**Kick-off: six-axis floor-mounted arm, 50 kg**

We build industrial robots and sell them through dealers. Their customers load machine tools and stack heavy parts, and they ask for a six-axis arm that stands on the floor and also works behind itself. Dealers install and service it with hand tools and a workshop crane. Plan for 400 a year.

**Work**
- Payload 50 kg, taken at the tool face. Tell us how far beyond the face the load may sit.
- Reach 2,179 mm, from the base's turning axis to the wrist centre.
- Travel: a full turn at the base, 200° at the shoulder, 230° at the elbow, ±110° of wrist bend, ±320° on both wrist rolls.
- Speed: 150°/s at base and elbow, 120°/s at the shoulder, 220°/s on the wrist axes.
- Repeatability 0.15 mm.

**Fits**
- Tool face to ISO 9409-1-80-6-M8.
- Stands on a 600 mm square steel floor plate with M20 bolts. Connections may stick out behind to 600 mm from the turning axis, before the plugs.
- Our existing cabinet: 400 V three-phase, 8 kVA, with rectangular connectors of size 24 B for power and 10 B for signals.
- Mass at most 620 kg.
- A user's hose of up to 35 mm is guided at the base and may pull with 200 N.

**Safety and service**
- ISO 10218-1 applies. Every axis holds when power fails. Base, shoulder and elbow have hard stops.
- The arm keeps its position with the cabinet off, also during routine service.
- A dealer can change any motor without taking a joint apart.
- Factory air at 5 to 40 °C, with dust and some oil splash.

**Means**
We machine, fabricate, paint and assemble in house. Regular suppliers cover castings, forgings, mouldings, sheet work, heat treatment, gears, rubber, electronics and drive units.

## Design

**What the load asks of each axis**

The worst case is the arm stretched level. The payload alone gives 490 N × 2.12 m = 1,040 N m at the shoulder. With the estimated links it is about 2,870 N m. At the elbow, (50 × 1.24 + 19 × 1.14 + 35 × 0.72) × 9.81 ≈ 1,070 N m. Wrist bend and forearm roll each see (50 × 0.195 + 19 × 0.1) × 9.81 ≈ 115 N m.

**1. A plain serial arm, without a parallel link**

A link from the shoulder would bring the elbow drive down and relieve the shoulder by about 300 N m. But a parallelogram folds flat within 180°, and the brief asks for 230° at the elbow. So each joint has its own drive. Link lengths of 885 mm and √(1,015² + 245²) = 1,044 mm, with the shoulder 250 mm off the turning axis, give 2,179 mm.

**2. One-sided lower arm**

A two-sided arm would cover the ends of the shoulder and elbow motors. A single arm leaves both free to be pulled out. The price is twist: about 164 kg hangs some 210 mm beside it, 338 N m. Away from its cable window, a closed box with 9 mm walls takes that at about 1 MPa. At the window, taken as an open section, it is 338,000 × 9 / (546 × 9³ / 3) ≈ 23 MPa, which the iron bears. The arm is ductile iron, about 236 mm wide at its waist and 100 mm thick.

**3. Wrist motors at the elbow**

On the wrist, the three motors (11.4 kg) would add 11.4 × 9.81 × 1.04 ≈ 117 N m at the shoulder, nearly half of its 266 N m margin. They sit on the back of the elbow housing and drive through the forearm. No cable then crosses the forearm roll, which frees both rolls for ±360°.

**4. Motors and reducers**

| Axis | Motor | Ratio | Motor torque × ratio, before losses | Rated / peak | Static need | Speed |
|---|---|---|---|---|---|---|
| J1 base | 35 N m | 104.6 | 3,660 | 1,960 / 4,900 | 0 | 170°/s |
| J2 shoulder | 35 N m | 129 | 4,515 | 3,136 / 7,840 | 2,870 | 138°/s |
| J3 elbow | 14.3 N m | 126 | 1,800 | 1,440 / 4,000 | 1,070 | 170°/s |
| J4 roll | 3.2 N m | 85.3 | 273 | 215 / 630 | 115 | 250°/s |
| J5 bend | 3.2 N m | 95.7 | 306 | 230 / 612 | 115 | 250°/s |
| J6 tool | 2.4 N m | 80 | 192 | 140 / 395 | 0, centred | 300°/s |

J1 to J5 use cycloidal reducers, and J6 a strain-wave unit. Each reducer's own bearing carries its axis, helped by a second bearing at J5. At J4 the static tilting moment is about 800 N m against 1,764 allowed. J1 sees about 640 kg m² at full reach, so its peak torque gives 7.7 rad/s² and reaches 150°/s in 0.34 s.

**5. A full turn with cables through the middle**

A motor on the base axis would push the harness outside, where it would sweep round the base. J1 therefore has a hollow reducer, and its motor stands 120 mm off the axis on a 30:90 gear pair. Seven cables rise through a tube lined with acetal to a 55 mm bore. About 700 mm of loose cable takes ±180°, or 257° per metre.

A fixed stop would cost part of the turn. A pin under the turret meets a lever that swings 24° each way between two lugs. At peak torque the pin pushes with 4,900 / 0.214 = 23 kN. Taken from the middle of the lug, 23 kN × 78 mm / (25 × 46² / 6) ≈ 200 MPa, which S355 bears. A full-speed run brings ½ × 640 × 2.97² ≈ 2.8 kJ. That bends the lever, which is then replaced. At 345 × 25 × 46² / 4 ≈ 4.6 kN m it must bend by 35°; whether the pin stays on it, and the lugs and pivot hold, must be calculated before release.

**6. Shoulder and elbow stops**

Two degrees past each end of travel, an iron lug on the arm meets a polyurethane block. The shoulder block is 56 × 34 × 90 mm; at 8 J/cm³ it takes 1.4 kJ, all of it used up by the stretched arm's speed. At the rear stop the weight adds 2,870 × 0.045 / 0.195 ≈ 0.7 kJ, so a larger block is needed; the elbow's needs the same sum. The force, estimated at 80 kN, goes into a cast rib and not into the block's screws.

**7. Two drives through one forearm**

A hollow shaft of 36 mm drives J5, and a 17 mm shaft inside it drives J6. Mitre gears in the fork turn each drive into a cheek, and toothed belts take them to the J5 axis. The belts bridge 267 mm without a string of gears. The J5 reducer carries the wrist on one side, and a 6814 bearing supports the other.

**8. Cables, memory and hose**

- The two connectors sit on a plate behind the base. Two trunks run in conduits past the shoulder and through the hollow arm to a junction box at the elbow.
- Two lithium cells, each behind a diode (neither is drawn), keep the encoders' turn counts, so one can be changed at a time.
- A bracket on the turret holds a ring of 42 mm bore for the user's hose.

**Making 400 a year**

- Base, turret, lower arm and wrist body: ductile iron, sand cast. Elbow, forearm, fork and belt covers: A356, sand cast, to spare the shoulder weight. The connector box is cast in A356 too. Patterns pay at this volume, and cores form the harness and grease rooms. The castings mostly have 1.2° of draft and 2 to 3 mm of stock on machined faces.
- Shafts: 42CrMo4, turned, with seal tracks hardened and ground.
- Motor plates, lids and brackets: laser cut, then milled, drilled or bent as needed.
- Gaskets: die cut.
- Bought: motors with brakes and absolute encoders, reducers, bearings, belts and all gears. The spur gears run at 9 to 12.5 m/s and are ground after hardening.

**Assembly and service**

1. Fit the cable tube, stop lever and connector box to the base.
2. Bolt the J1 reducer under the turret, lower both on to the base, and bolt up from below.
3. Add the J1 motor, then the shoulder reducer, motor and buffers, then the lower arm.
4. Hang the elbow with its reducer and motor.
5. Build up the forearm on the bench, bolt it to the elbow, and fit the wrist gears and motors from behind.
6. Add the fork, shim the mitre gears while their mesh is checked through its window, then fit the wrist body, belts and tool flange.
7. Pull in the harness, grease, and zero each axis with one or two gauge pins in reamed holes.

Every motor unbolts from outside. Its brake leaves with it, so the arm must be slung or propped first. A sling that slips would let it fall on the mechanic, so shoulder and elbow each have a mechanical lock that holds the joint while its motor is out. Two M16 screws of class 12.9 (not in the model yet) come in the box, threaded to the head and turned down to 12.9 mm over the front 40 mm, so that they rest on the mouths of the 13 mm holes and not on their threads alone. One is screwed through an ear of the turret into the arm's stop lug, which it meets when the lower arm is upright. The other joins elbow and arm when the forearm is square to the arm. If the drive is dead, the crane brings the joint there while its brake is released.

Upright, the lower arm leaves the shoulder about the elbow's 1,070 N m at most. That is 5.5 kN at the lug's radius of 195 mm, and 5,500 × 16.5 / 211 ≈ 430 MPa in the screw. At the elbow, 7.2 kN at 148 mm crosses a smaller gap: 7,200 × 11.5 / 211 ≈ 390 MPa. Class 12.9 bears both.

**Check against the brief**

- Payload and reach: reach met, 2,179 mm. Payload to be tested: on the estimated masses, static torque is within rating on all axes, but the shoulder stands at 92%, which only weighed links can confirm, so the controller lowers acceleration at full reach. The tilting ratings of the reducers other than J4's are to be confirmed; J1 sees about 3.7 kN m at rest.
- Load beyond the face: up to 200 mm at rest, in line with the tool's axis. J4 sets this, and then has no rated torque left for acceleration: (215 − 115) / 490. The shorter distance for work in motion has yet to be derived.
- Travel: ±180°, 225°, 265°, ±125° and ±360° are provided. On a level floor, with the forearm level, the ear under the elbow hub touches down at about 117° forward, where 885 mm × cos 117° uses up the 565 − 163 mm of height. That leaves 207° at the shoulder, still enough. Harness life at the ends is to be tested.
- Speed: the motors' top speeds allow it on every axis; under full load it is to be tested. Lifting the stretched arm at 120°/s takes 2,870 × 2.09 = 6.0 kW, which the 5.5 kW shoulder motor can give only briefly.
- Repeatability: to be tested. The J1 gear pair has 0.2 mm of backlash, which is 0.2 / 90 / 34.86 × 2,374 = 0.15 mm at the tool, and no encoder sits on an output. Programs should approach from one side, as ISO 9283 does when it measures repeatability. The test must show that J1, which no weight loads, then settles on the same tooth flank each time. Approached from both sides, this pair alone shifts the tool by 0.15 mm, and the reducers' own play comes on top. If the test fails, or the buyer needs both sides, J1 needs a sprung split gear.
- Tool face: met, with six M8 on an 80 mm circle, a 100 mm pilot and an 8 mm pin hole.
- Floor: met, with a 526 mm plate, eight M20 bolt holes and connectors ending 530 mm behind the axis.
- Mass: estimated at 550 kg, to be weighed. The base has threads for four M16 eye bolts; how the folded arm hangs from the crane is to be tried.
- Supply: voltage and connectors met. The motors add up to 16.75 kW, so 8 kVA holds only as an average; to be tested. Lifting at full speed, shoulder and elbow alone take 6.0 + 2.8 kW, so the controller must cap their sum unless the buyer allows such peaks.
- Hose: met for size, 42 mm for 35. A 200 N pull along the hose gives 200 × 142 / 288 ≈ 99 MPa in the bracket, whose S235 yields at 235.
- Holding brakes: on all six axes. Their holding torque, stopping distances and ISO 10218-1 conformity are to be tested.
- Hard stops: fitted on J1 to J3, to be tested once the blocks and the lever are settled. The J1 lever is spent after one full-speed hit.
- Position memory: provided, to be tested.
- Motor change: met, with the arm supported and the shoulder or elbow locked. The J4 pinion overlaps the J5 gear's tip circle by 1 mm, so J5 must first be turned until the teeth let it pass.
- Dust, splash and temperature: to be tested.
- Other weak spot: the small bearing behind the J6 driving gear is estimated to last 12,000 h at rated torque and full speed, so the service plan must set its change.

design.py (build123d, millimetres) builds the pieces and their assembly, and ends with product, the parts list, where each made piece names the folder of its shop programs. Its other words: bodies: what moves as one, the first standing still; joins: how the copies of a body hold; joints: a tree, each at 0 in the pose drawn; stops: copies that meet at the end of a range; couples: gears, screws, belts and cables; followers: pushed along until they touch; cables: drawn only; order: each copy with the way it comes from, and how far; show: about six seconds of the product at work; stands: false if it is held, hung or bolted down; mounted: what a wall, door or bench holds; pushed: stays until it is moved on; yearly: how many are made in a year; spec: the ratings, loads, sizes and flows of such a product; drives: what moves each axis; tools: tool points with their payload. Part 1 of 5:

FILE: design.py
"""Six-axis floor-mounted industrial arm: 50 kg payload, 2179 mm reach to the wrist centre."""

from collections import namedtuple
from functools import cache
from math import acos, atan2, cos, degrees, hypot, pi, radians, sin, sqrt, tan

from build123d import *


# ---------------------------------------------------------------- axes
SHOULDER_OUT, SHOULDER_UP = 250, 565
ARM_LENGTH, FORE_OFFSET, FORE_LENGTH, FLANGE_OUT = 885, 245, 1015, 195
ARM_LEAN, FORE_RISE = 18.5, 17
J1_TURN, J2_FORWARD, J2_BACK, J3_DOWN, J3_UP, J4_TURN, J5_TILT, J6_TURN = 180, 135, 90, 80, 185, 360, 125, 360

# ---------------------------------------------------------------- shop sizes
STOCK, DRAFT = 3, 1.2  # machining stock and draft of the castings
LEAD, SLIP, RUN, TIGHT = 0.5, 0.04, 0.08, 0.08  # lead-in chamfer; clearance of a pilot and of a running fit; interference of a press fit
EDGE_BREAK = 0.3  # on the cut edges that a hand meets, by the chamfer mill, a countersink or tumbling; it is not drawn
RING_TIGHT = 0.02  # a large bearing's ring in its seat or on its journal, half of it for a small one; the other ring slides
PITCH = {3: 0.5, 4: 0.7, 5: 0.8, 6: 1, 8: 1.25, 10: 1.5, 12: 1.75, 16: 2, 20: 2.5}
TAP_DRILL = {3: 2.5, 4: 3.3, 5: 4.2, 6: 5, 8: 6.8, 10: 8.5, 12: 10.2, 16: 14, 20: 17.5}
CLEAR = {3: 3.4, 4: 4.5, 5: 5.5, 6: 6.6, 8: 9, 10: 11, 12: 13.5, 16: 17.5, 20: 22}
HEAD = {3: 5.5, 4: 7, 5: 8.5, 6: 10, 8: 13, 10: 16, 12: 18, 16: 24}  # ISO 4762
HEX_KEY = {3: 2.5, 4: 3, 5: 4, 6: 5, 8: 6, 10: 8, 12: 10, 16: 14}
SINK = {4: 8, 5: 10, 6: 11, 8: 15, 10: 18, 12: 20, 16: 28, 20: 40}
DRILL_POINT = 140
DOWELS = {6: 16, 8: 20}  # ISO 2338: diameter and length
DIAMOND_LAND, DIAMOND_WAIST, DIAMOND_TIGHT = {6: 1, 8: 1.6}, 0.6, 0.02  # diamond pins of the same sizes: the width of their two lands, their share of the diameter across these, and the oversize of the ground p6 shank
ZERO_PIN, ZERO_DEPTH = 6, 10  # each axis is at zero when a gauge pin, or a pair of them in a bar, enters a reamed hole in both of its links
LOCK_HOLE, LOCK_THREAD, LOCK_GRIP = 13, 16, 12  # the zero holes of J2 and J3 are larger, and tapped in the ear: a screw with a turned-down end locks the joint there while its motor is out
PLUG_THREAD, PLUG_SUNK = 15.5, 12  # the M10 thread of a grease plug, and how much deeper the plug sits where its hole meets a slanting face
CORD, CORD_GROOVE = 2, (2.7, 1.6)  # O-rings: width and depth of their face grooves
THIN_SHEET, THIN_GASKET, THICK_SHEET, THICK_GASKET = 1.5, 1.2, 2.5, 2  # rubber gaskets as cut, and squeezed by a fifth
SPONGE_SHEET = 3  # the battery hatch's gasket as cut; it is squeezed by a third

# ---------------------------------------------------------------- bought units
# Servo motors: face at z = 0, shaft toward +z, sockets on the +x side.
Motor = namedtuple("Motor", "side notch length cap cap_length flange pilot pilot_length circle screw shaft shaft_length key key_top tap power_at plug grams")
Plug = namedtuple("Plug", "d bend leg socket socket_height thread")
LARGE_PLUG, SMALL_PLUG, ENCODER_PLUG = Plug(38, 42, 14, 50, 60, 32), Plug(28, 36, 24, 36, 46, 23), Plug(20, 14, 18, 26, 34, 15)
LARGE_MOTOR = Motor(180, 33, 275, 0, 0, 20, 114.3, 4, 200, 12, 35, 79, 10, 20.5, 12, 171, LARGE_PLUG, 24000)
ELBOW_MOTOR = Motor(130, 22, 188, 96, 30, 14, 110, 5, 145, 8, 24, 55, 8, 15, 8, 150, SMALL_PLUG, 13000)
WRIST_MOTOR = Motor(80, 15, 160, 60, 38, 9, 70, 3, 90, 6, 19, 35, 6, 12, 6, 98, SMALL_PLUG, 4000)
FLANGE_MOTOR = WRIST_MOTOR._replace(length=135, power_at=60, grams=3400)
# Reducers: output face at z = 0, body toward -z. The case runs from depth nose to rear, its flange from front to back. An O-ring lies round
# the carrier's seal diameter. One diamond pin clocks the case and one, at pin_angle, the carrier. The grams are those of case, carrier and input part
Reducer = namedtuple("Reducer", "d pilot nose front back rear length output bore case_circle case_count case_screw out_circle out_count out_screw seal pin pin_angle ratio grams")
J1_REDUCER = Reducer(347, 296, 6, 7, 86, 100, 102, 260, 96, 320, 8, 12, 200, 9, 16, 170, 8, 180, 34.86, (19000, 32600, 4000))
J2_REDUCER = Reducer(325, 280, 10, 54, 80, 110, 125, 245, 58, 302, 16, 12, 200, 10, 16, 136, 8, 90, 129, (9500, 33200, 1300))
J3_REDUCER = Reducer(238, 202, 8, 44, 72, 92, 104, 179, 42, 220, 16, 10, 145, 12, 12, 110, 8, 180, 126, (5000, 16400, 600))
J4_REDUCER = Reducer(222, 176, 7, 22, 68, 68, 54, 150, 50, 200, 12, 8, 120, 9, 10, 136, 8, 0, 31.54, (6600, 7200, 800))  # its bearing allows a tilting moment of 1764 N m, and twice that for a moment
J5_REDUCER = Reducer(133, 113, 6, 42, 54, 56, 58, 94, 30, 123, 12, 5, 74, 6, 8, 37, 6, 330, 41, (1100, 2450, 250))
J6_REDUCER = Reducer(140, 113, 6, 28, 46, 58, 56, 96, 30, 127, 12, 6, 80, 4, 8, 37, 6, 180, 80, (1450, 1450, 300))
CASE_SUNK = {J1_REDUCER: 13, J4_REDUCER: 11}  # counterbores of the case bolts
GREASE_WAYS, GREASE_WAY_D = {J2_REDUCER: 55, J3_REDUCER: 40, J4_REDUCER: 37}, 8
BEARINGS = {6002: (15, 32, 9), 6006: (30, 55, 13), 6804: (20, 32, 7), 6805: (25, 37, 7), 6814: (70, 90, 10), 6817: (85, 110, 13), 6906: (30, 47, 9)}
CIRCLIPS = {"shaft 25": (23.9, 29.9, 1.2, 32.7), "shaft 28": (26.6, 33, 1.5, 36), "bore 32": (27, 33.7, 1.2, 22.9), "bore 55": (48, 58, 2, 44.4)}  # DIN 471 and 472: inside, outside, thickness, reach of the lugs
SEALS = {15: (15, 21, 3), 20: (20, 32, 7), 30: (30, 47, 7), 35: (35, 47, 7), 70: (70, 85, 8)}
SHIM, SHIMS = 0.5, {15: 20, 26: 32, 30: 37, 45: 55}  # picked at assembly from 0.1 to 1, in steps of 0.05; inside and outside
WASHERS, TOOTHED_WASHERS, LEVER_WASHER = {8: (8.4, 16, 1.6), 10: (10.5, 20, 2)}, {5: (5.3, 10, 0.6), 8: (8.4, 15, 0.8)}, (25, 44, 4)
SOCKET_BASE, INPUT_WEB, PIVOT_STUD, CONNECTOR_FLANGE, INSERT_DEPTH, JUNCTION_FOOT = 5, 11, 27, 4, 19, 8

# ---------------------------------------------------------------- base
PLATE, PLATE_CORNER, PLATE_TOP, FOOT_GAP, FOOT_HEIGHT = 526, 82, 22, 130, 6
BELL = [(228, 20), (214, 23, 12), (210, 100, 110), (168, 151, 25), (148, 157, 5), (147, 181)]  # radius, height, blend
BELL_INSIDE = [(200, -10), (195, 100, 70), (130, 146, 12)]  # the wall thickens toward the deck, which feeds it
BASE_TOP, J1_FACE, DECK_UNDER = 178, 174, 148
DUCT_WIDTH, DUCT_TOP, BOX_FRONT, BOX_BACK, BOX_TOP, BASE_WALL = 210, 153, 295, 412, 184, 14
FLOOR_BOLT, FLOOR_DOWEL = (224, 150), (-240, 100)
FRONT_BOSS_AT, LEVER_RIB_AT, LEVER_RIB_TOP = -172, 260, 178
FLOOR_EYE, J1_ZERO_R = 190, 224  # the threads for four eye bolts, and the zero holes
DRAIN_ANGLE, DRAIN_R, DRAIN_Z, DRAIN_RISER = 220, 178, 139, 78  # the old grease of J1 leaves through the carrier and a rib under the deck
DRAIN_FACE_R, DRAIN_FACE = 172, 18  # a flat in the bell, on which the drill starts
HOOD_WIDTH, HOOD_HEIGHT, HOOD_MIDDLE, HOOD_LENGTH, HOOD_WALL, PANEL = 194, 116, 93, 80, 6, 4
HOOD_FLOOR, HOOD_SCREW, DUCT_MOUTH = 8, (47, 86), (88, 154)
BASE_EARTH, BOX_EARTH, PLATE_EARTH = (75, -70), (-39, 0), (27, 62)
Fitting = namedtuple("Fitting", "size height cutout screw at")
# Han 24 B and Han 10 B bulkhead housings, and a split cable entry frame of size 24
POWER, ENCODERS = Fitting((43, 140), 29, (35, 108), (16, 65), (-27, 0)), Fitting((43, 93), 29, (35, 60), (16, 41.5), (27, 0))
ENTRY = Fitting((58, 147), 17, (36, 112), (16, 65), (0, 0))
# A cable of the base: where it leaves its insert, where it passes the entry frame, and its angle in the cable tube, if it is not in the middle
Core = namedtuple("Core", "d contact grommet angle")
POWER_TRUNK, J1_POWER, J2_POWER = Core(18, (-20, -34), (-8, -34), 90), Core(14, (-20, 20), (-10, 20), 330), Core(14, (-20, 0), (-10, 0), 210)
ENCODER_TRUNK, J2_ENCODER, J1_ENCODER = Core(12, (18, -16), (10, -16), 150), Core(7, (18, 2), (10, 4), 30), Core(7, (18, 18), (10, 24), 270)
BATTERY_CORE, BONDING_LEAD = Core(3, (36, -24), (10, -46), None), Core(5, (-20, -50), (-8, -50), None)
TUBE_CORES, CORE_R = (POWER_TRUNK, J1_POWER, J2_POWER, ENCODER_TRUNK, J1_ENCODER, J2_ENCODER, BONDING_LEAD), 17
HATCH, HATCH_AT, HATCH_RIM, HATCH_DEPTH, HATCH_WALL = (92, 62), (324, 107, 88), 12, 42, 8  # the batteries' closed pocket in the far side
GROMMET_AT, GROMMET_D, GROMMET_HEAD = (32, -15), 10, (14, 2)  # in its floor
BOARD, BOARD_CORNER, BOARD_HOLE, BOARD_SCREW, BOARD_THICK, BATTERY_LEAD, STANDOFF = (84, 54), 2, 3.2, (38, 12), 1.6, (28, 21), (4.2, 10)
CELLS, CELL_SCREWS = [(-19, 6.5), (-19, -15)], (10.4, 27.4)  # plus pins of the cell holders, and their screws from there
LEVER_PIVOT, LEVER_LENGTH, LEVER_UNDER, LEVER_THICK, LEVER_WIDTH, LEVER_EYE, PIVOT_D, PIVOT_SUNK = 372, 175, 188, 25, 46, 56, 24, 22
LEVER_SWING, LEVER_LUG, LEVER_LUG_AT, LEVER_TOP = 24, (40, 46), 48, LEVER_UNDER + LEVER_THICK
LEVER_HUB, LEVER_PLAY = 23, 1  # under the head of the pivot screw, the rolled plate is spot-faced to size from its underside
TUBE_D, TUBE_SEAT, TUBE_BORE, TUBE_TOP, LINER_BORE, LINER_FOOT = 72, 70, 62, 381, 55, 138

# ---------------------------------------------------------------- turret
TURRET_UNDER, FLANGE_TOP, FLANGE_R, DRUM_R, DRUM_TOP, DRUM_WALL, DRUM_ROOF = J1_FACE + J1_REDUCER.back, 302, 178, 153, 385, 16, 22
MODULE, BACKLASH, PINION_TEETH = 2, 0.1, 30
J1_TEETH, J1_GEAR_Z, J1_GEAR_WIDTH, J1_GEAR_BORE, J1_GEAR_CIRCLE, J1_BEARING_Z = 90, 320, 24, 92, 110, 356
J1_CENTRES = MODULE * (J1_TEETH + PINION_TEETH) / 2
TOWER_R, TOWER_FOOT_R, TOWER_BORE, TOWER_TOP, TOWER_CIRCLE, PAD, MOTOR_PLATE = 68, 90, 76, 405, 96, 184, 20
CHEEK_NEAR, CHEEK_FAR, HUB_R, RECESS_R, J2_MOTOR_Y, J2_WALL, WEB_WALL = -25, 120, 168, 153, 45, 26, 18
WEB = [(-408, 510), (-368, 418, 300), (-272, 292, 300), (-200, 236)]  # front edge of the cheek: x, z, blend
POCKET_SOLE = FLANGE_TOP - 10  # the iron under the cheek's pocket ties the web and the stop pin's nose to the flange
PIN_OUT, PIN_D, PIN_END, PIN_SEAT, PIN_SUNK, PIN_TIGHT, NOSE_WIDTH = 240, 40, 183, 230, 40, 0.06, 84
EAR_END, EAR_WIDTH, EAR_TOP, EAR_EYE, POCKET_RIB, TOWER_PORT = 232, 44, 299, 199, -175, 344
APRON = [(-126, -100), (-124, -141, 4), (-52, -192, 20)]  # half of the step that blends the flange into the tower's foot: x, y, blend
OUTLET, OUTLET_SCREW, OUTLET_TURN = (140, 80, 16), 62, -20  # the clamp that holds all seven cables over the tube
BRACKET_Y, BRACKET_THICK, BRACKET_FOOT, BRACKET_START, BRACKET_END, BRACKET_TOP = 20, 8, (62, 48), 62, 296, 432
RING_AT, RING_D, RING_BORE, RING_LENGTH = (266, 393), 58, 42, 30
CLAMP, CLAMP_SCREW, CLAMP_GRIP, CLAMP_AXIS, TURRET_CLAMP = (76, 22, 36), 31, 26, 20, (-172, 288, 62)  # harness clamp; x, z and turn of the turret's
Strand = namedtuple("Strand", "core at d")  # what a clamp holds: the two trunks, each in its conduit, and the bonding lead
STRANDS = [Strand(POWER_TRUNK, -12, 24), Strand(ENCODER_TRUNK, 10, 16), Strand(BONDING_LEAD, 22, BONDING_LEAD.d)]

# ---------------------------------------------------------------- lower arm (origin on J2, z toward J3)
ARM_NEAR, ARM_PARTING, ARM_FAR, ARM_HUB_FAR, ARM_WALL = 160, 200, 260, 284, 9
ARM_FOOT_R, ARM_HEAD_R, ARM_FRONT_R, ARM_BACK_R, ARM_EDGE = 174, 121, 1100, 2900, 20
ARM_RECESSES = [(56, 322, 66, 36), (45, 667, 57, 28)]  # x, z, radius, depth
J2_FACE, J3_FACE, J2_WEB, J3_WEB = CHEEK_FAR + J2_REDUCER.back, 190, 22, 20
ARM_WINDOW, ARM_WINDOW_AT, ARM_COVER = (90, 230), (58, 495), 3
LUG_NEAR, LUG_DEPTH, J2_LUG, J3_LUG = 128, 34, (-18, 195, 36), (-165, 148, 30)  # stop lugs: angle, radius, width
# A buffer is a polyurethane block between a steel face and a steel heel, which bears on a cast rib that goes on for back behind it.
# The lug meets it after the overrun, and squeezes it to half its length in the squash angle
Buffer = namedtuple("Buffer", "width height length face heel back squash")
J2_BUFFER, J3_BUFFER, OVERRUN, BUFFER_GRIP = Buffer(56, 34, 90, 5, 16, 9, 14), Buffer(40, 32, 56, 4, 14, 3, 12), 2, 23
ARM_HOLES, ARM_NOTCHES, ARM_PAD = ((20, 53, 86), (406, 582)), [(14, 205), (0, 742)], (127, 160, -55, 77)  # the pad's two radii, and its ends

# ---------------------------------------------------------------- elbow (origin on J3, forearm toward -x)
ELBOW_NEAR, ELBOW_FAR, ELBOW_R, ELBOW_RIM_R, ELBOW_RECESS_R, J3_MOTOR_Y, J3_WALL = -8, J3_FACE - J3_REDUCER.back, 122, 109, 97, 56, 24
BARREL_R, BARREL_WALL, LOBE_R, LOBE_END, LOBE_TIP, LOBE_ANGLE, MOTOR_TURN = 112, 10, 46, 200, 228, 58, 162
JUNCTION, JUNCTION_AT, GLAND_NUT = (84, 112, 38), (-164, 204), 4
Gland = namedtuple("Gland", "d flats length way up out")  # for a cable of d: on the box's front or rear, up from its middle and out from the elbow
TRUNK_GLANDS = [Gland(18, 30, 26, "-X", -22, 19), Gland(12, 24, 22, "-X", 22, 19)]
LEAD_GLANDS = [[Gland(9, 20, 18, "+X", 24 * k - 42, 12) for k in range(4)], [Gland(7, 15, 16, "+X", 24 * k - 30, 29) for k in range(4)]]
# Along the forearm's axis, from the plane of J3:
MOTOR_FACE, BARREL_FRONT, J4_FACE, FORE_FLANGE, FORE_FRONT = 85, 249, 229, 16, 675
BARREL_BACK, FORE_BACK = MOTOR_FACE + MOTOR_PLATE, J4_FACE + J4_REDUCER.back
J4_WALL, J4_WALL_BORE, J4_RECESS = 22, 84, J4_REDUCER.pilot + 8
J4_TEETH, J4_PINION_TEETH, J5_TEETH, J5_HUB = 73, 27, 70, (40, 21)
WRIST_GEAR_WIDTH, J5_GEAR_AT, J4_GEAR_AT, J4_GEAR_BORE, J4_GEAR_CIRCLE = 16, 151, 174, 48, 63
WRIST_CENTRES = MODULE * (J5_TEETH + PINION_TEETH) / 2
PINION_SHAFT_D, PINION_BORE, PINION_HUB, OUTBOARD_AT, OUTBOARD_BOSS = 36, 25, (40, 8), 195, 46
MOTOR_PLATE_R, MOTOR_PAD, GEAR_MOUTH_R, PLATE_CIRCLE = 94, 92, 77, 170
FORE_FLANGE_R, FORE_R, FORE_FRONT_R, FORE_WALL, FORE_SPIGOT = 110, 74.5, 69, 7, J4_REDUCER.output
GUSSET_FOOT, GUSSET_TIP, GUSSET_LENGTH = (88, 19), (55, 15), 85  # a cone that leans into the tube: its axis and its radius at each end
FORK_CIRCLE, FORK_SPIGOT, FORK_REAR_WALL, FORK_PINS, FORE_CORED = 96, 72, 18, (0, 135), 38

# ---------------------------------------------------------------- wrist (origin where J5 crosses J4, z forward, x up)
FORK_BACK, FORK_HALF, FORK_HEAD_R, FORK_CORNER, FORK_BLEND, FORK_END = FORE_FRONT - FORE_LENGTH, 72, 87, 45, 70, -337
CHEEK_IN, BOSS_IN, BOSS_R, NEAR_FACE, FAR_FACE, THROAT, THROAT_BORE, THROAT_WALL, FORK_WALL = 75, 60, 80, 92, 88, -148, 116, 16, 10
NEAR_COVER, FAR_COVER, NEAR_INSET, FAR_INSET, COVER_WALL, COVER_EDGE, COVER_GRIP, DOME_R, DOME_RISE = 124, 123, 2, 4, 4, 22, 8, 58, 10
WINDOW, WINDOW_AT, WINDOW_RIM, WINDOW_PAD, WINDOW_DEPTH, LID = (100, 56), -232, 15, 73, 16, 3
FORK_STOCK, GEAR_LID, THROAT_LID = 2, 5, 132  # the two lids of the gear case lie on milled pads, and each has eight screws
BODY_R, BODY_HALF, BODY_RELIEF, NOSE_R, J5_FACE, J6_FACE = 70, 56, BOSS_R + 8, 71, -30, 168
TOOL_D, TOOL_PILOT, TOOL_STEP, TOOL_CIRCLE, TOOL_RECESS, TOOL_PIN = 116, 100, 6, 80, 50, 8  # ISO 9409-1-80-6-M8
# The drive train inside the wrist
Belt = namedtuple("Belt", "teeth width length keys way face")  # its pulleys' teeth and keys, and the cheek that it runs on
J5_BELT, J6_BELT = Belt(52, 20, 800, 2, "-Y", NEAR_FACE), Belt(32, 15, 700, 1, "+Y", FAR_FACE)  # 5MGT; the peak torque of J5 pulls 450 N
BELT_SPAN, BELT_PITCH, BELT_BACK, BELT_Y = 267, 5, 1.7, 95
# Each belt is 6 longer than its straight run. Turned on its screw, the roller pushes it in by 23 to 33, which takes up 4 to 8.3
IDLER_D, IDLER_THROW, IDLER_HUB, IDLER_GRIP, BELT_PUSH = 36, 5, 20, 17, 28
LARGE_MITRE, SMALL_MITRE, MITRE_FRONT, MITRE_BACK, DRIVER_BACK = 32, 20, 26.5, 48, 90  # teeth; the bore's ends from the cone's apex
MITRE_FACE, DRIVER_HUB = {LARGE_MITRE: 11, SMALL_MITRE: 9}, 42
NOSE_BEARING_AT, DRIVER_WEB = 28, 3.5  # inside the hollow gear: the bearing close behind the small gear's teeth, and the web that the nut clamps
NUT_D, NUT_LENGTH, NUT_THREAD, NUT_PITCH, NUT_SLOT = 31.5, 7, 25, 1, (4, 2)
SHAFT_D, COLLAR_D, INNER_BEARING_Y, CROSS_SEAL_Y, OUTER_BEARING_Y, PULLEY_Y, SHAFT_END, WASHER = 15, 20, MITRE_BACK + SHIM, 60, 76, 88, 109, (20, 2)
CARTRIDGE_D, CARTRIDGE_SEAT, CARTRIDGE_FLANGE, CARTRIDGE_CIRCLE, HOUSING_END = 70, 79, 96, 84, 92
TRUNNION_PILOT, TRUNNION_CIRCLE, SUPPORT_Y, TRUNNION_TOP = 46, 58, 70, 84.5
OUTER_D, OUTER_BORE, OUTER_TRACK, OUTER_JOURNAL, OUTER_SEAT, REAR_BEARING_AT, INNER_D = 36, 19, 35, 30, 28, 302, 17
KEY, KEY_LENGTH, KEY_SUNK, KEY_ROOM, KEY_IN = 5, 18, 3, 2.3, 10.5  # DIN 6885 A; the middle of a key from its shaft's end
ROOT = FORE_LENGTH - BELT_SPAN  # where the mitre gears' axes cross, along the forearm

WORLD = Location()
ARM = Pos(-SHOULDER_OUT, 0, SHOULDER_UP) * Rot(0, ARM_LEAN, 0)
ELBOW = ARM * Pos(0, 0, ARM_LENGTH) * Rot(0, FORE_RISE - ARM_LEAN, 0)
FORE_IN_ELBOW = Pos(0, 0, FORE_OFFSET) * Rot(0, -90, 0)
FORE = ELBOW * FORE_IN_ELBOW
WRIST = FORE * Pos(0, 0, FORE_LENGTH)
WAYS = {"+X": (1, 0, 0), "-X": (-1, 0, 0), "+Y": (0, 1, 0), "-Y": (0, -1, 0), "+Z": (0, 0, 1), "-Z": (0, 0, -1)}


# ================================================================ sketches and features
def facing(way, x=0, y=0, z=0):
    """A plane through a point, looking one way."""
    return Plane((x, y, z), (0, 0, 1) if "X" in way else (1, 0, 0), WAYS[way])


def across(y=0):
    """The side view at y: sketches are in (x, z), and up is toward -y."""
    return facing("-Y", y=y)


def radial(plane, radius, angle):
    """A plane on a cylinder about another plane's normal, looking outward."""
    return Plane(plane.location * Rot(0, 0, angle) * Pos(radius, 0) * Rot(0, 90, 0))


def polar(radius, angle):
    return radius * cos(radians(angle)), radius * sin(radians(angle))


def leaning(radius, angle):
    """(x, z) of a point that leans back from upright by an angle."""
    return polar(radius, 90 - angle)


def spun(spots, angle, about=(0, 0)):
    c, s = polar(1, angle)
    return [(about[0] + u * c - v * s, about[1] + u * s + v * c) for u, v in spots]


def circle_of(d, count, start=None):
    """A bolt circle, which straddles the x axis unless it has a start."""
    return [polar(d / 2, (180 / count if start is None else start) + 360 * k / count) for k in range(count)]


def corners(x, y):
    return [(x, y), (-x, y), (-x, -y), (x, -y)]


def mirrored(spots):
    """The same places, seen from the other side."""
    return [(u, -v) for u, v in spots]


def outline(points):
    """A closed sketch through (u, v) or (u, v, blend radius)."""
    with BuildSketch() as sketch:
        Polygon(*[p[:2] for p in points], align=None)
        for u, v, radius in (p for p in points if len(p) > 2):
            fillet(sketch.vertices().sort_by_distance((u, v, 0))[0], radius)
    return sketch.sketch


def panel(width, height, radius, at=(0, 0), turn=0):
    with BuildSketch() as sketch:
        with Locations(at):
            RectangleRounded(width, height, radius, rotation=turn)
    return sketch.sketch


def disc(radius, at=(0, 0)):
    with BuildSketch() as sketch:
        with Locations(at):
            Circle(radius)
    return sketch.sketch


def pierced(shape, spots, d, *windows):
    """A flat blank with round holes and windows."""
    with BuildSketch() as sketch:
        add(shape)
        add([*(disc(d / 2, spot) for spot in spots), *windows], mode=Mode.SUBTRACT)
    return sketch.sketch


def turned(profile, plane=Plane.XY, mode=Mode.ADD):
    """Revolves a profile of (radius, height) about a plane's normal."""
    section = Plane(plane.origin, plane.x_dir, -plane.y_dir).location
    revolve(outline(profile).moved(section), Axis(plane.origin, plane.z_dir), mode=mode)


def band(inner, outer, low, high):
    """The profile of a ring, by its diameters."""
    return [(inner / 2, low), (outer / 2, low), (outer / 2, high), (inner / 2, high)]


def to_axis(profile):
    return [(0, profile[0][1]), *profile, (0, profile[-1][1])]


def steps(start, *lengths, inside=False):
    """One side of a turned piece, from (diameter, end) or (diameter, end, lead-in), with a lead-in on each edge that stands out, screw holes apart."""
    points, sign = [], 1 if inside else -1
    for k, (d, end, *own) in enumerate(lengths):
        lead = own[0] if own else LEAD
        for z, way, other in ((start, 1, k - 1), (end, -1, k + 1)):
            proud = not 0 <= other < len(lengths) or sign * (lengths[other][0] - d) > 2 * LEAD + 0.1
            edge = [(d / 2 + sign * lead, z), (d / 2, z + way * lead)] if proud and d and lead and not (inside and d in CLEAR.values()) else [(d / 2, z)]
            points += edge[::way]
        start = end
    return points


Turning = namedtuple("Turning", "outside inside")


def turning(start, outside, inside=None):
    """A turned piece by its two sides, each a list of (diameter, end)."""
    return Turning(steps(start, *outside), steps(start, *(inside or [(0, outside[-1][1])]), inside=True))


def lathe(piece):
    turned(piece.outside + piece.inside[::-1])


def turned_blank(piece):
    with BuildPart() as blank:
        lathe(piece)
    return blank.part


def prism(sketch, low, high, plane=Plane.XY, mode=Mode.ADD):
    extrude(sketch.moved(plane.offset(low).location), high - low, dir=plane.z_dir, mode=mode)


def drafted(sketch, plane, up, down=0, round_up=0, round_down=0, draft=DRAFT):
    """A cast block: a sketch on its parting plane, drawn both ways with draft, its outer edges rounded."""
    face = sketch.face() if sketch.face().normal_at().Z > 0 else -sketch.face()
    with BuildPart() as block:
        for height, way, radius in ((up, 1, round_up), (down, -1, round_down)):
            if height:
                half = extrude(face, height, taper=draft, mode=Mode.PRIVATE).solid()
                half = half.fillet(radius, half.faces().sort_by(Axis.Z)[-1].edges()) if radius else half
                add(half if way > 0 else half.mirror(Plane.XY))
    return block.part.moved(plane.location)


def hollowed(body, room):
    with BuildPart() as casting:
        add(body)
        add(room, mode=Mode.SUBTRACT)
    return casting.part


# Machined features. A plane lies on the finished floor or face and looks toward the tool.
Seat = namedtuple("Seat", "name plane d height fit", defaults=(False,))  # a round face, recess or bore
Lead = namedtuple("Lead", "name plane d")  # the lead-in of a bore that is cut from its other end
Back = namedtuple("Back", "name plane d height")  # a face behind a wall, reached through its bore
Flat = namedtuple("Flat", "name plane width length height")  # a face that is milled right across
Keyseat = namedtuple("Keyseat", "name plane width length height")
Pocket = namedtuple("Pocket", "name plane width length height corner")  # it runs along x from a milled wall; its corners are the cutter's
Holes = namedtuple("Holes", "name plane spots d depth thread sink sink_depth reamed", defaults=(0, 0, 0, False))
Keyway = namedtuple("Keyway", "width to low high")  # broached in a bore along z, on its +x side


def tapped(name, plane, spots, size, depth, drilled=None):
    return Holes(name, plane, spots, TAP_DRILL[size], drilled or depth + 3 * PITCH[size], size, sink_depth=depth)


def tapped_through(name, plane, spots, size, wall):
    return tapped(name, plane, spots, size, wall + 2.5 * PITCH[size], wall + 5 * PITCH[size])


def clearance(name, plane, spots, size, depth, sunk=0):
    return Holes(name, plane, spots, CLEAR[size], depth + 1, 0, SINK[size] if sunk else 0, sunk)


def reamed(name, plane, spots, d, depth):
    return Holes(name, plane, spots, d, depth, reamed=True)


def dowel_holes(name, plane, spots, d):
    return reamed(name, plane, spots, d, DOWELS[d] / 2 + 2)


def zero_hole(axis, plane, depth=ZERO_DEPTH):
    return reamed(f"J{axis} zero hole", plane, [(0, 0)], LOCK_HOLE if axis in (2, 3) else ZERO_PIN, depth)


def eye_thread(plane, size):
    """For an eye bolt to DIN 580, which is taken out again"""
    return tapped("lifting thread", plane, [(0, 0)], size, 2 * size - 2)


def grease_port(name, plane, spots, wall):
    return tapped(name, plane, spots, 10, PLUG_THREAD, max(wall + 3, 18))


def slanted_port(name, mouth, end):
    """A grease port that is drilled from a point of a slanting face to a point inside."""
    way = Vector(mouth) - Vector(end)
    return tapped(name, Plane(mouth, z_dir=way).offset(7), [(0, 0)], 10, PLUG_THREAD + PLUG_SUNK, round(way.length) + 7)


def keyseats(d, z, count=1):
    """One keyseat, or two that face each other."""
    return [Keyseat("keyseat", facing(way, z=z).offset(d / 2 - KEY_SUNK), KEY, KEY_LENGTH, KEY_SUNK) for way in ("+X", "-X")[:count]]


def cutter_of(cut):
    """The room that a machined feature clears."""
    with BuildPart() as room:
        if isinstance(cut, Flat):
            Box(cut.width, cut.length, cut.height, align=(Align.CENTER, Align.CENTER, Align.MIN))
        elif isinstance(cut, Keyseat):
            with BuildSketch():
                SlotOverall(cut.length, cut.width)
            extrude(amount=cut.height)
        elif isinstance(cut, Pocket):
            prism(panel(cut.length, cut.width, cut.corner, (cut.length / 2, 0)), 0, cut.height)
        elif isinstance(cut, Lead):
            turned(to_axis([(cut.d / 2 - LEAD, -2 * LEAD), (cut.d / 2 + LEAD, 0)]))
        elif isinstance(cut, Back):
            turned(band(0, cut.d, -cut.height, 0))
        elif isinstance(cut, Seat):
            r, top = cut.d / 2, cut.height
            turned(to_axis([(r, 0), *([(r, top - LEAD), (r + LEAD, top)] if cut.fit else [(r, top)])]))
        else:
            r, wide = cut.d / 2, (cut.thread or cut.sink) / 2
            mouth = [(wide, -cut.sink_depth), (wide, 0)] if wide else []
            turned([(0, -cut.depth - r / tan(radians(DRILL_POINT / 2))), (r, -cut.depth), (r, -cut.sink_depth), *mouth, (0, 0)])
    return [room.part.moved(cut.plane.location * Pos(*spot)) for spot in getattr(cut, "spots", [(0, 0)])]


def machine(*cuts):
    for cut in cuts:
        add(cutter_of(cut), mode=Mode.SUBTRACT)


def broach(way, count=1):
    with Locations((0, 0, way.low)), PolarLocations(0, count):
        Box(way.to, way.width, way.high - way.low, align=(Align.MIN, Align.CENTER, Align.MIN), mode=Mode.SUBTRACT)


def tooth_gap(teeth):
    """The gap between two involute teeth of 20 degrees, on the +x axis."""
    pitch_r, pressure = MODULE * teeth / 2, radians(20)
    base_r, root_r, tip_r = pitch_r * cos(pressure), pitch_r - 1.25 * MODULE, pitch_r + 1.3 * MODULE

    def flank(r):
        roll = acos(min(base_r / r, 1))
        return polar(r, degrees((pi * MODULE / 2 + BACKLASH) / (2 * pitch_r) + tan(roll) - roll - tan(pressure) + pressure))
    upper = [flank(root_r), flank(max(base_r, pitch_r - 0.9 * MODULE)), flank(pitch_r + 0.2 * MODULE), flank(tip_r)]
    lower = mirrored(upper)
    with BuildSketch() as gap:
        with BuildLine():
            Polyline(upper[1], upper[0], lower[0], lower[1])
            ThreePointArc(*lower[1:])
            Line(lower[3], upper[3])
            ThreePointArc(*upper[:0:-1])
        make_face()
    return gap.sketch


def hob(teeth, low, high):
    """Cuts spur teeth, one of them on the +x axis."""
    gap = extrude(tooth_gap(teeth), high - low + 2, dir=(0, 0, 1), mode=Mode.PRIVATE)
    add([gap.moved(Pos(0, 0, low - 1) * Rot(0, 0, 360 * (k + 0.5) / teeth)) for k in range(teeth)], mode=Mode.SUBTRACT)


def tip_d(teeth):
    return MODULE * (teeth + 2)


def case_spots(r):
    return circle_of(r.case_circle, r.case_count)


def output_spots(r):
    if r is J5_REDUCER:  # a pair of bolts through each of the carrier's three posts
        return [polar(r.out_circle / 2, post + side) for post in (30, 150, 270) for side in (-15, 15)]
    if r is J6_REDUCER:  # between the threads of the tool face
        return [polar(r.out_circle / 2, angle) for angle in (60, 120, 240, 300)]
    return circle_of(r.out_circle, r.out_count, 0 if r in (J1_REDUCER, J2_REDUCER) else None)


def case_pin(r):
    return [(0, -r.case_circle / 2)]


def carrier_pin(r):
    return [polar(r.out_circle / 2, r.pin_angle)]


def motor_spots(m):
    return circle_of(m.circle, 4)


# ================================================================ base
LEVER_LUGS = [spun([(-LEVER_LUG_AT, side * (LEVER_WIDTH + LEVER_LUG[1]) / 2)], -side * LEVER_SWING, (LEVER_PIVOT, 0))[0] for side in (1, -1)]
PIVOT_FACE, HATCH_FACE = facing("+Z", LEVER_PIVOT, 0, BOX_TOP), facing("+Y", *HATCH_AT)


def hatch_outline(rim):
    return panel(HATCH[0] + 2 * rim, HATCH[1] + 2 * rim, 6 + rim / 2)


def drain_face_outline():
    """Round below and open above, so that it draws."""
    half = DRAIN_FACE / 2
    return outline([(half, -half, half - 1), (half, half, half - 1), (-DRAIN_FACE, half + 1), (-DRAIN_FACE, -half - 1)])


@cache
def base_body():
    half, parting, roof = PLATE / 2, Plane.XY.offset(FOOT_HEIGHT), BOX_TOP - 2
    eighth = [(half, half - PLATE_CORNER), (half - PLATE_CORNER, half)]
    with BuildPart() as body:
        add(drafted(outline([(*p, 45) for k in range(4) for p in spun(eighth, 90 * k)]), parting, PLATE_TOP - FOOT_HEIGHT, FOOT_HEIGHT + STOCK, 3))
        for size in ((FOOT_GAP, 2 * PLATE), (2 * PLATE, FOOT_GAP)):
            add(drafted(panel(*size, 5), Plane.XY.offset(-STOCK), FOOT_HEIGHT + STOCK, draft=10), mode=Mode.SUBTRACT)
        turned(to_axis(BELL))
        add(drafted(panel(BOX_FRONT - 80, DUCT_WIDTH - 1, 5, (BOX_FRONT / 2 + 60, 0)), parting, DUCT_TOP - FOOT_HEIGHT, 0, 4))
        add(drafted(panel(BOX_BACK + 20 - BOX_FRONT, DUCT_WIDTH, 8, ((BOX_BACK + 20 + BOX_FRONT) / 2, 0)), parting, roof - FOOT_HEIGHT))
        split(bisect_by=Plane.YZ.offset(BOX_BACK), keep=Keep.BOTTOM)
        add(drafted(disc(LEVER_EYE / 2 - 2), PIVOT_FACE.offset(-4), 4 + STOCK, draft=5))
        for spot, side in zip(LEVER_LUGS, (1, -1)):
            add(drafted(panel(*LEVER_LUG, 6, spot, -side * LEVER_SWING), Plane.XY.offset(roof - 1), LEVER_TOP + STOCK - roof + 1))
        add(drafted(panel(96, 60, 8, (LEVER_RIB_AT, 0)), Plane.XY.offset(DUCT_TOP - 5), LEVER_RIB_TOP - DUCT_TOP + 5, 0, 3, draft=3))  # rib under the stop lever
        add(drafted(panel(44, 30, 5, (FRONT_BOSS_AT, 0)), Plane.XY.offset(112), DUCT_TOP - 110, 0, 3, draft=3))  # boss on the bell's front
        prism(hatch_outline(HATCH_RIM), -10, 0, HATCH_FACE)
        prism(drain_face_outline(), 0, DRAIN_FACE, Plane(radial(Plane.XY.offset(DRAIN_Z), DRAIN_FACE_R, DRAIN_ANGLE).location * Rot(0, -2 * DRAFT, 0)), Mode.SUBTRACT)
    return body.part


@cache
def base_room():
    """The bell is open below; the duct leads the harness from it to the connector box"""
    width, rear = DUCT_WIDTH - 2 * BASE_WALL - 4, facing("+X")
    with BuildPart() as room:
        turned(to_axis(BELL_INSIDE))
        prism(panel(DUCT_TOP - 2 * BASE_WALL - FOOT_HEIGHT, width, 12, ((DUCT_TOP + FOOT_HEIGHT) / 2, 0)), 100, BOX_BACK - 20, rear)
        prism(panel(BOX_TOP - 110, width, 12, (BOX_TOP / 2 + 30, 0)), BOX_FRONT + BASE_WALL + 2, BOX_BACK - 20, rear)
        prism(disc(LEVER_EYE / 2), 1 - PIVOT_SUNK - PIVOT_STUD, 0, PIVOT_FACE, Mode.SUBTRACT)
        prism(panel(150, 24, 11, polar(DRAIN_RISER + 61, DRAIN_ANGLE), DRAIN_ANGLE), DRAIN_Z - 12, DECK_UNDER, mode=Mode.SUBTRACT)
        prism(hatch_outline(HATCH_WALL), -HATCH_DEPTH - HATCH_WALL, 0, HATCH_FACE, Mode.SUBTRACT)
        prism(panel(*DUCT_MOUTH, 15, (HOOD_MIDDLE, 0)), BOX_BACK - 25, BOX_BACK + 10, rear)
        prism(hatch_outline(0), -HATCH_DEPTH, 10, HATCH_FACE)
        turned(band(0, TUBE_SEAT - 2 * STOCK, 100, BASE_TOP + 10))
    return room.part


HOOD_THREADS = tapped("box screws", facing("+X", BOX_BACK, 0, HOOD_MIDDLE), corners(*HOOD_SCREW), 5, 14)
EARTH_THREAD = tapped("earth screw", HOOD_THREADS.plane, [BASE_EARTH], 8, 18, 21)
HATCH_THREADS = tapped("hatch screws", HATCH_FACE, corners(HATCH[0] / 2 + 5, HATCH[1] / 2 + 5), 4, 8.5, 10)
GROMMET_HOLE = Holes("battery lead", HATCH_FACE.offset(-HATCH_DEPTH), [GROMMET_AT], GROMMET_D, HATCH_WALL + 1)
PIVOT_THREAD = tapped_through("lever pivot", PIVOT_FACE.offset(-PIVOT_SUNK), [(0, 0)], 20, PIVOT_STUD - 1)
J1_SEAT, FLOOR_FACE = facing("+Z", z=J1_FACE), facing("+Z", z=PLATE_TOP)
J1_CARRIER_HOLES = clearance("J1 carrier bolts", facing("-Z", z=BELL_INSIDE[-1][1]), output_spots(J1_REDUCER), 16, J1_FACE - BELL_INSIDE[-1][1] + 5, DECK_UNDER - BELL_INSIDE[-1][1])
DRAIN_WAY = Holes("J1 grease way", J1_SEAT, [polar(DRAIN_RISER, DRAIN_ANGLE)], 10, J1_FACE - DRAIN_Z + 4)
J1_DRAIN = slanted_port("J1 grease drain", (*polar(DRAIN_R, DRAIN_ANGLE), DRAIN_Z), (*DRAIN_WAY.spots[0], DRAIN_Z))
BASE_CUTS = [
    *[Flat("feet", facing("-Z", x, y), PLATE / 2 - 30, PLATE / 2 - 30, STOCK + 1) for x, y in corners(PLATE / 4 + 30, PLATE / 4 + 30)],
    J1_CARRIER_HOLES,
    Seat("neck", facing("+Z", z=BASE_TOP), 2 * BELL[-1][0] + 8, STOCK + 1),
    Seat("J1 carrier pilot", J1_SEAT, J1_REDUCER.output, BASE_TOP - J1_FACE, True),
    Seat("cable tube seat", facing("+Z", z=DECK_UNDER - 4), TUBE_SEAT, J1_FACE - DECK_UNDER + 4, True),
    *[Flat("top of a lug", facing("+Z", *spot, LEVER_TOP), 70, 70, STOCK + 1) for spot in LEVER_LUGS],
    Seat("pivot pad", PIVOT_FACE, LEVER_EYE, STOCK + 1),
    Seat("pivot socket", PIVOT_THREAD.plane, PIVOT_D, PIVOT_SUNK, True),
    clearance("floor bolts", FLOOR_FACE, corners(*FLOOR_BOLT) + corners(*FLOOR_BOLT[::-1]), 20, PLATE_TOP, 2),
    reamed("floor dowels", FLOOR_FACE, [FLOOR_DOWEL, *mirrored([FLOOR_DOWEL])], 12, PLATE_TOP + 2),
    tapped_through("lifting threads", FLOOR_FACE, corners(FLOOR_EYE, FLOOR_EYE), 16, PLATE_TOP),  # the folded robot hangs from four M16 eye bolts
    dowel_holes("J1 carrier dowel", J1_SEAT, mirrored(carrier_pin(J1_REDUCER)), J1_REDUCER.pin),
    zero_hole(1, facing("+Z", J1_ZERO_R, 0, LEVER_RIB_TOP)),
    PIVOT_THREAD, HOOD_THREADS, EARTH_THREAD, HATCH_THREADS, GROMMET_HOLE, DRAIN_WAY, J1_DRAIN,
]


def make_base():
    with BuildPart() as base:
        add(hollowed(base_body(), base_room()))
        machine(*BASE_CUTS)
    return base.part


def hood_outline():
    return panel(HOOD_HEIGHT - 2, HOOD_WIDTH - 2, 10)


def hood_inside():
    with BuildSketch() as inside:
        Rectangle(HOOD_HEIGHT - 2 * HOOD_WALL - 2, HOOD_WIDTH - 2 * HOOD_WALL - 2)
        with Locations(*HOOD_THREADS.spots):
            Circle(8, mode=Mode.SUBTRACT)
        fillet(inside.vertices(), 4)
    return inside.sketch


@cache
def connector_box_body():
    return drafted(panel(HOOD_HEIGHT, HOOD_WIDTH, 11), Plane.XY.offset(HOOD_LENGTH / 2), HOOD_LENGTH / 2 + 2, HOOD_LENGTH / 2 + 2)


def cutout(fitting):
    return panel(*fitting.cutout, 3, fitting.at)


def fitting_spots(fitting):
    return spun(corners(*fitting.screw), 0, fitting.at)


@cache
def connector_box_room():
    """A tray, closed toward the open base by the cable entry frame on its floor"""
    with BuildPart() as room:
        prism(hood_inside(), HOOD_FLOOR, HOOD_LENGTH + 5)
        prism(cutout(ENTRY), -5, HOOD_FLOOR)
    return room.part


ENTRY_THREADS = tapped_through("entry frame screws", facing("-Z"), fitting_spots(ENTRY), 5, HOOD_FLOOR)
HOOD_FACES = ENTRY_THREADS.plane, facing("+Z", z=HOOD_LENGTH)
CONNECTOR_BOX_CUTS = [
    *[Flat("joint face", face, HOOD_HEIGHT + 6, HOOD_WIDTH + 6, 3) for face in HOOD_FACES],
    *[clearance("base screws", face, HOOD_THREADS.spots, 5, HOOD_LENGTH / 2) for face in HOOD_FACES],
    ENTRY_THREADS, tapped_through("earth screw", ENTRY_THREADS.plane, mirrored([BOX_EARTH]), 5, HOOD_FLOOR),
]


def make_connector_box():
    with BuildPart() as box:
        add(hollowed(connector_box_body(), connector_box_room()))
        machine(*CONNECTOR_BOX_CUTS)
    return box.part


def box_gasket_blank():
    return pierced(hood_outline(), HOOD_THREADS.spots, CLEAR[5], panel(*DUCT_MOUTH, 15))


def make_box_gasket():
    with BuildPart() as gasket:
        prism(box_gasket_blank(), 0, THICK_SHEET)
    return gasket.part


def plate_gasket_blank():
    return pierced(hood_outline(), HOOD_THREADS.spots, CLEAR[5], hood_inside())


def make_plate_gasket():
    with BuildPart() as gasket:
        prism(plate_gasket_blank(), 0, THICK_SHEET)
    return gasket.part


def connector_plate_blank():
    return pierced(hood_outline(), HOOD_THREADS.spots, CLEAR[5], cutout(POWER), cutout(ENCODERS))


CONNECTOR_THREADS = tapped_through("connector screws", Plane.XY.offset(PANEL), fitting_spots(POWER) + fitting_spots(ENCODERS), 4, PANEL)
PLATE_EARTH_THREAD = tapped_through("earth screw", CONNECTOR_THREADS.plane, [PLATE_EARTH], 5, PANEL)


def make_connector_plate():
    with BuildPart() as plate:
        prism(connector_plate_blank(), 0, PANEL)
        machine(CONNECTOR_THREADS, PLATE_EARTH_THREAD)
    return plate.part


def battery_cover_blank(*opening):
    return pierced(hatch_outline(HATCH_RIM), HATCH_THREADS.spots, CLEAR[4], *opening)


STANDOFF_HOLES = reamed("standoff holes", Plane.XY.offset(LID), corners(*BOARD_SCREW), STANDOFF[0], LID + 1)


def make_battery_cover():
    """It comes off with the board on its back, and the slack of the lead lets the cells be changed outside."""
    with BuildPart() as cover:
        prism(battery_cover_blank(), 0, LID)
        machine(STANDOFF_HOLES)
    return cover.part


def battery_gasket_blank():
    return battery_cover_blank(hatch_outline(0))


def make_battery_gasket():
    """Closed-cell EPDM sponge, which follows the cast face and does not bow the thin cover."""
    with BuildPart() as gasket:
        prism(battery_gasket_blank(), 0, SPONGE_SHEET)
    return gasket.part


def make_battery_board():
    """Two lithium cells keep the encoders' turn counts while the cabinet is off"""
    with BuildPart() as board:
        prism(pierced(panel(*BOARD, BOARD_CORNER), corners(*BOARD_SCREW) + [(x + along, y) for x, y in CELLS for along in CELL_SCREWS], BOARD_HOLE), 0, BOARD_THICK)
    return board.part


def stop_lever_blank():
    with BuildSketch() as lever:
        Circle(LEVER_EYE / 2)
        add(panel(LEVER_LENGTH, LEVER_WIDTH, 8, (-LEVER_LENGTH / 2, 0)))
        fillet(lever.vertices().filter_by(lambda v: abs(Vector(v).length - LEVER_EYE / 2) < 0.01 and v.X < -1), 12)
    return lever.sketch


LEVER_SEAT = Seat("spot face of the pivot", Plane.XY.offset(LEVER_HUB), SINK[20], LEVER_THICK - LEVER_HUB)
LEVER_BORE = reamed("pivot bore", LEVER_SEAT.plane, [(0, 0)], PIVOT_D, LEVER_HUB + 1)


def make_stop_lever():
    """It swings aside between two lugs of the base, so that J1 makes a full turn and is stopped just beyond it.
     A run at full speed and reach bends it, which takes up the 3 kJ, and it is then replaced."""
    with BuildPart() as lever:
        prism(stop_lever_blank(), 0, LEVER_THICK)
        machine(LEVER_SEAT, LEVER_BORE)
    return lever.part


CABLE_TUBE = turning(DECK_UNDER, [(TUBE_SEAT + TIGHT, J1_FACE), (TUBE_D, J1_BEARING_Z), (TUBE_SEAT, TUBE_TOP)], [(TUBE_BORE, TUBE_TOP)])


def make_cable_tube():
    with BuildPart() as tube:
        lathe(CABLE_TUBE)
    return tube.part


LINER_TOP, LINER_FLARE = TUBE_TOP + 2.5, 2.5
LINER_R, LINER_PRESS_R = TUBE_BORE / 2 - 0.25, (TUBE_BORE + TIGHT) / 2
TUBE_LINER = Turning([(LINER_R - 0.2, LINER_FOOT), (LINER_R, LINER_FOOT + 0.5), (LINER_R, TUBE_TOP - 33), (LINER_PRESS_R, TUBE_TOP - 30), (LINER_PRESS_R, TUBE_TOP), *steps(TUBE_TOP, (TUBE_SEAT - 2, LINER_TOP))],
                     [(LINER_BORE / 2 + LINER_FLARE, LINER_FOOT), (LINER_BORE / 2, LINER_FOOT + 3 * LINER_FLARE), (LINER_BORE / 2, LINER_TOP - 3 * LINER_FLARE), (LINER_BORE / 2 + LINER_FLARE, LINER_TOP)])

def make_tube_liner():
    """The twisting cables slide on it, and its flared ends keep them off the tube's rims"""
    with BuildPart() as liner:
        lathe(TUBE_LINER)
    return liner.part


# ================================================================ turret
SHOULDER = (-SHOULDER_OUT, SHOULDER_UP)


Stop = namedtuple("Stop", "face buffer rib seats threads")


def heel_spots(b):
    return [(b.heel / 2, side * (b.width / 2 - 10)) for side in (1, -1)]


def stop(face, lug, b, ahead, behind):
    """Two buffers on a face, heel to heel against one cast rib, for a lug that swings so far each way. The rib takes the blow, and the screws only keep the buffers there."""
    (angle, radius, width), corner, rib, places = lug, 6, [], []
    heel = width / 2 * cos(radians(b.squash)) - (radius - LUG_DEPTH / 2) * sin(radians(b.squash)) + b.face + b.length + b.heel
    for swing, way in ((ahead, 1), (behind, -1)):
        turn = angle - 90 + way * (swing + OVERRUN + b.squash)
        places.append(Plane(face.location * Rot(0, 0, turn) * Pos(radius, way * heel) * Rot(0, 0, -90 * way)))
        rib += spun([(radius + side * b.width / 2, way * (heel + along)) for side, along in ((-1, -STOCK), (1, -STOCK), (1, b.back))], turn)[::way]
    seats = [Pocket("buffer seat", place, b.width + 2 * corner + 2, b.heel + b.length + b.face + 2 * corner, b.height + 1, corner) for place in places]
    return Stop(face, b, outline([(*point, 3) for point in rib]), seats, [tapped("buffer screws", place, heel_spots(b), 6, 14) for place in places])


def stop_rib(s):
    return drafted(s.rib, s.face, s.buffer.height, 0, 1.5)


# Stretched out with its load and at full speed, the arm brings 1.4 kJ: 45 mm of stroke take it at 8 J/cm3 and about 80 kN, or 210 MPa in the arm's lug
J2_STOP = stop(facing("+Y", SHOULDER[0], CHEEK_FAR, SHOULDER[1]), J2_LUG, J2_BUFFER, J2_BACK, J2_FORWARD)
Ear = namedtuple("Ear", "angle radius width near far")
TURRET_EARS = [Ear(-63, HUB_R + 12, 36, 50, 90), Ear(J2_LUG[0], J2_LUG[1] + 18, 36, 85, 116)]  # on the hub: a pad, and the lug of the J2 zero hole
STOP_BRACKET, STOP_BRACKET_NEAR = [(-100, 407), (-20, 475, 6), (-25, 604, 12), (-100, 604)], 85  # it carries the rear buffer and that end of the rib


def ear_outline(ear, root, hub=(0, 0)):
    """From a radius inside the hub's wall outward."""
    return panel(ear.width, ear.radius - root, ear.width / 5, spun([leaning((ear.radius + root) / 2, ear.angle)], 0, hub)[0], -ear.angle)


def turret_pocket():
    back = SHOULDER[0] + HUB_R - 2 - WEB_WALL
    with BuildSketch() as pocket:
        add(outline([(WEB[0][0] + 22, WEB[0][1]), *[(x + 17, z + 8, r - WEB_WALL) for x, z, r in WEB[1:3]], (-205, 264), (back, 264), (back, WEB[0][1])]))
        split(bisect_by=Plane.XZ.offset(-POCKET_SOLE), keep=Keep.BOTTOM)
        add(disc(HUB_R - 1, SHOULDER), mode=Mode.SUBTRACT)
        fillet(pocket.vertices().filter_by(lambda v: v.Y > 400 and v.X > back - 12 or v.Y > 430), 6)
    return pocket.sketch


def spur(plan, low, high):
    """A level arm of the turret, with draft toward both of its sides."""
    box = plan.bounding_box()
    with BuildPart() as arm:
        prism(plan, low, high)
        add(drafted(panel(box.size.X + 20, high - low, 3, (box.center().X, (low + high) / 2)), across(), 1 - box.min.Y, 1 - box.min.Y), mode=Mode.INTERSECT)
    return arm.part


@cache
def turret_body():
    back, low, floor, tower = SHOULDER[0] + HUB_R - 2, TURRET_UNDER - STOCK, CHEEK_FAR - 22, facing("+Z", 0, -J1_CENTRES)
    with BuildSketch() as cheek:
        add(outline([*WEB, (-120, WEB[-1][1]), (-120, FLANGE_TOP - 10), (back, FLANGE_TOP - 10), (back, SHOULDER_UP), SHOULDER]))
        add(disc(HUB_R, SHOULDER))
    with BuildPart() as body:
        add(drafted(cheek.sketch, across(), -CHEEK_NEAR, CHEEK_FAR + STOCK, 4))
        add(drafted(turret_pocket(), across(CHEEK_NEAR), 0, floor - CHEEK_NEAR, draft=1.5), mode=Mode.SUBTRACT)
        add(drafted(panel(16, 170, 3, (POCKET_RIB, 342)), across(floor + 2), floor - 18, 0, 3))
        add(drafted(outline(STOP_BRACKET), across(STOP_BRACKET_NEAR), 0, CHEEK_FAR + STOCK - STOP_BRACKET_NEAR))
        add(stop_rib(J2_STOP))
        add(drafted(disc(RECESS_R, SHOULDER), across(CHEEK_NEAR), 0, J2_MOTOR_Y - STOCK - CHEEK_NEAR, 0, 10, draft=3), mode=Mode.SUBTRACT)
        turned(band(0, 2 * FLANGE_R + 6, 200, low), mode=Mode.SUBTRACT)
        turned(to_axis([(FLANGE_R, low), (FLANGE_R, FLANGE_TOP - 1, 3), (DRUM_R + 3, FLANGE_TOP + 1, 5), (DRUM_R - 4, DRUM_TOP, 10), (1, DRUM_TOP)]))
        turned(to_axis([(TOWER_FOOT_R, TURRET_UNDER + 1), (TOWER_FOOT_R, FLANGE_TOP + 1, 3), (TOWER_R, FLANGE_TOP + 3, 7), (TOWER_R, TOWER_TOP + STOCK)]), tower)
        add(spur(panel(EAR_END - 150, EAR_WIDTH, 6, ((EAR_END + 150) / 2, 0)), TURRET_UNDER + 1, EAR_TOP))  # rear ear, and the stud on its end
        turned(to_axis([(7, -2), (6, 21, 3), (1, 22)]), facing("+X", EAR_END, 0, TURRET_UNDER + 11))
        add(spur(panel(104, NOSE_WIDTH, NOSE_WIDTH / 2 - 1, (-PIN_OUT + 4, 0)), PIN_SEAT - STOCK, PIN_SEAT + 48))  # nose that carries the stop pin
        add(spur(outline([*APRON, *[(-x, *rest) for x, *rest in APRON[::-1]]]), TURRET_UNDER - 1, FLANGE_TOP + 1))
        for ear in TURRET_EARS:
            add(drafted(ear_outline(ear, RECESS_R, SHOULDER), across(ear.near), 0, ear.far - ear.near))
    return body.part


@cache
def turret_room():
    """The gear case of J1 and the grease room of J2"""
    inner, roof, pilot = DRUM_R - DRUM_WALL, DRUM_TOP - DRUM_ROOF, J1_REDUCER.pilot / 2 - STOCK
    bore, floor, seat = LARGE_MOTOR.pilot / 2 - STOCK, J2_MOTOR_Y + J2_WALL, J2_REDUCER.pilot / 2
    with BuildPart() as room:
        turned(to_axis([(pilot, TURRET_UNDER - 10), (pilot, TURRET_UNDER + 13), (inner, TURRET_UNDER + 13), (inner - 4, roof, 12), (72, roof, 4), (68, J1_BEARING_Z - 3), (TUBE_D / 2 + 2, J1_BEARING_Z - 3), (TUBE_D / 2 + 2, DRUM_TOP + 10)]))
        turned(to_axis([(10, FLANGE_TOP - 8), (TOWER_BORE / 2, FLANGE_TOP - 8, 8), (TOWER_BORE / 2, TOWER_TOP + 10)]), facing("+Z", 0, -J1_CENTRES))
        turned(to_axis([(bore, J2_MOTOR_Y - 10), (bore, floor), (seat - 14, floor, 6), (seat - 14, CHEEK_FAR - 29), (seat - STOCK, CHEEK_FAR - 29), (seat - STOCK, CHEEK_FAR + 10)]), facing("+Y", SHOULDER[0], 0, SHOULDER[1]))
    return room.part


TOWER_PLANE = facing("+Z", 0, -J1_CENTRES, TOWER_TOP)
J2_MOTOR_PLANE = facing("-Y", SHOULDER[0], J2_MOTOR_Y, SHOULDER[1])
J1_CASE_THREADS = tapped("J1 case bolts", facing("-Z", z=TURRET_UNDER), case_spots(J1_REDUCER), 12, 27)
J2_CASE_THREADS = tapped("J2 case bolts", J2_STOP.face, case_spots(J2_REDUCER), 12, 27)
J2_MOTOR_THREADS = tapped("J2 motor screws", J2_MOTOR_PLANE, motor_spots(LARGE_MOTOR), 12, 18, 21)
TOWER_THREADS = tapped("motor plate screws", TOWER_PLANE, circle_of(TOWER_CIRCLE, 6, 0), 8, 17)
TOWER_DOWELS = dowel_holes("motor plate dowels", TOWER_PLANE, circle_of(TOWER_CIRCLE, 2), 6)
TURRET_CLAMP_THREADS = tapped("clamp screws", Plane(facing("+Y", TURRET_CLAMP[0], CHEEK_FAR + STOCK, TURRET_CLAMP[1]).location * Rot(0, 0, TURRET_CLAMP[2])), [(-CLAMP_SCREW, 0), (CLAMP_SCREW, 0)], 6, 12)
OUTLET_THREADS = tapped("outlet screws", facing("+Z", z=DRUM_TOP), circle_of(2 * OUTLET_SCREW, 2, OUTLET_TURN), 6, 12)
BRACKET_THREADS = tapped("bracket screws", facing("+Z", z=DRUM_TOP), [(BRACKET_START + x, BRACKET_Y + 32) for x in (14, 48)], 8, 14, 17)
TURRET_PORTS = [
    grease_port("J1 grease inlet", radial(facing("+Z", 0, -J1_CENTRES, TOWER_PORT), TOWER_R, -98), [(0, 0)], TOWER_R - TOWER_BORE / 2 - 1),
    grease_port("J1 grease vent", facing("+Z", z=DRUM_TOP), [(105, -30)], DRUM_ROOF),
    grease_port("J2 grease ports", J2_MOTOR_PLANE, [(45, 105), (-45, -105)], J2_WALL),
]
J1_SEAL_Z = J1_BEARING_Z + BEARINGS[6817][2] + 2
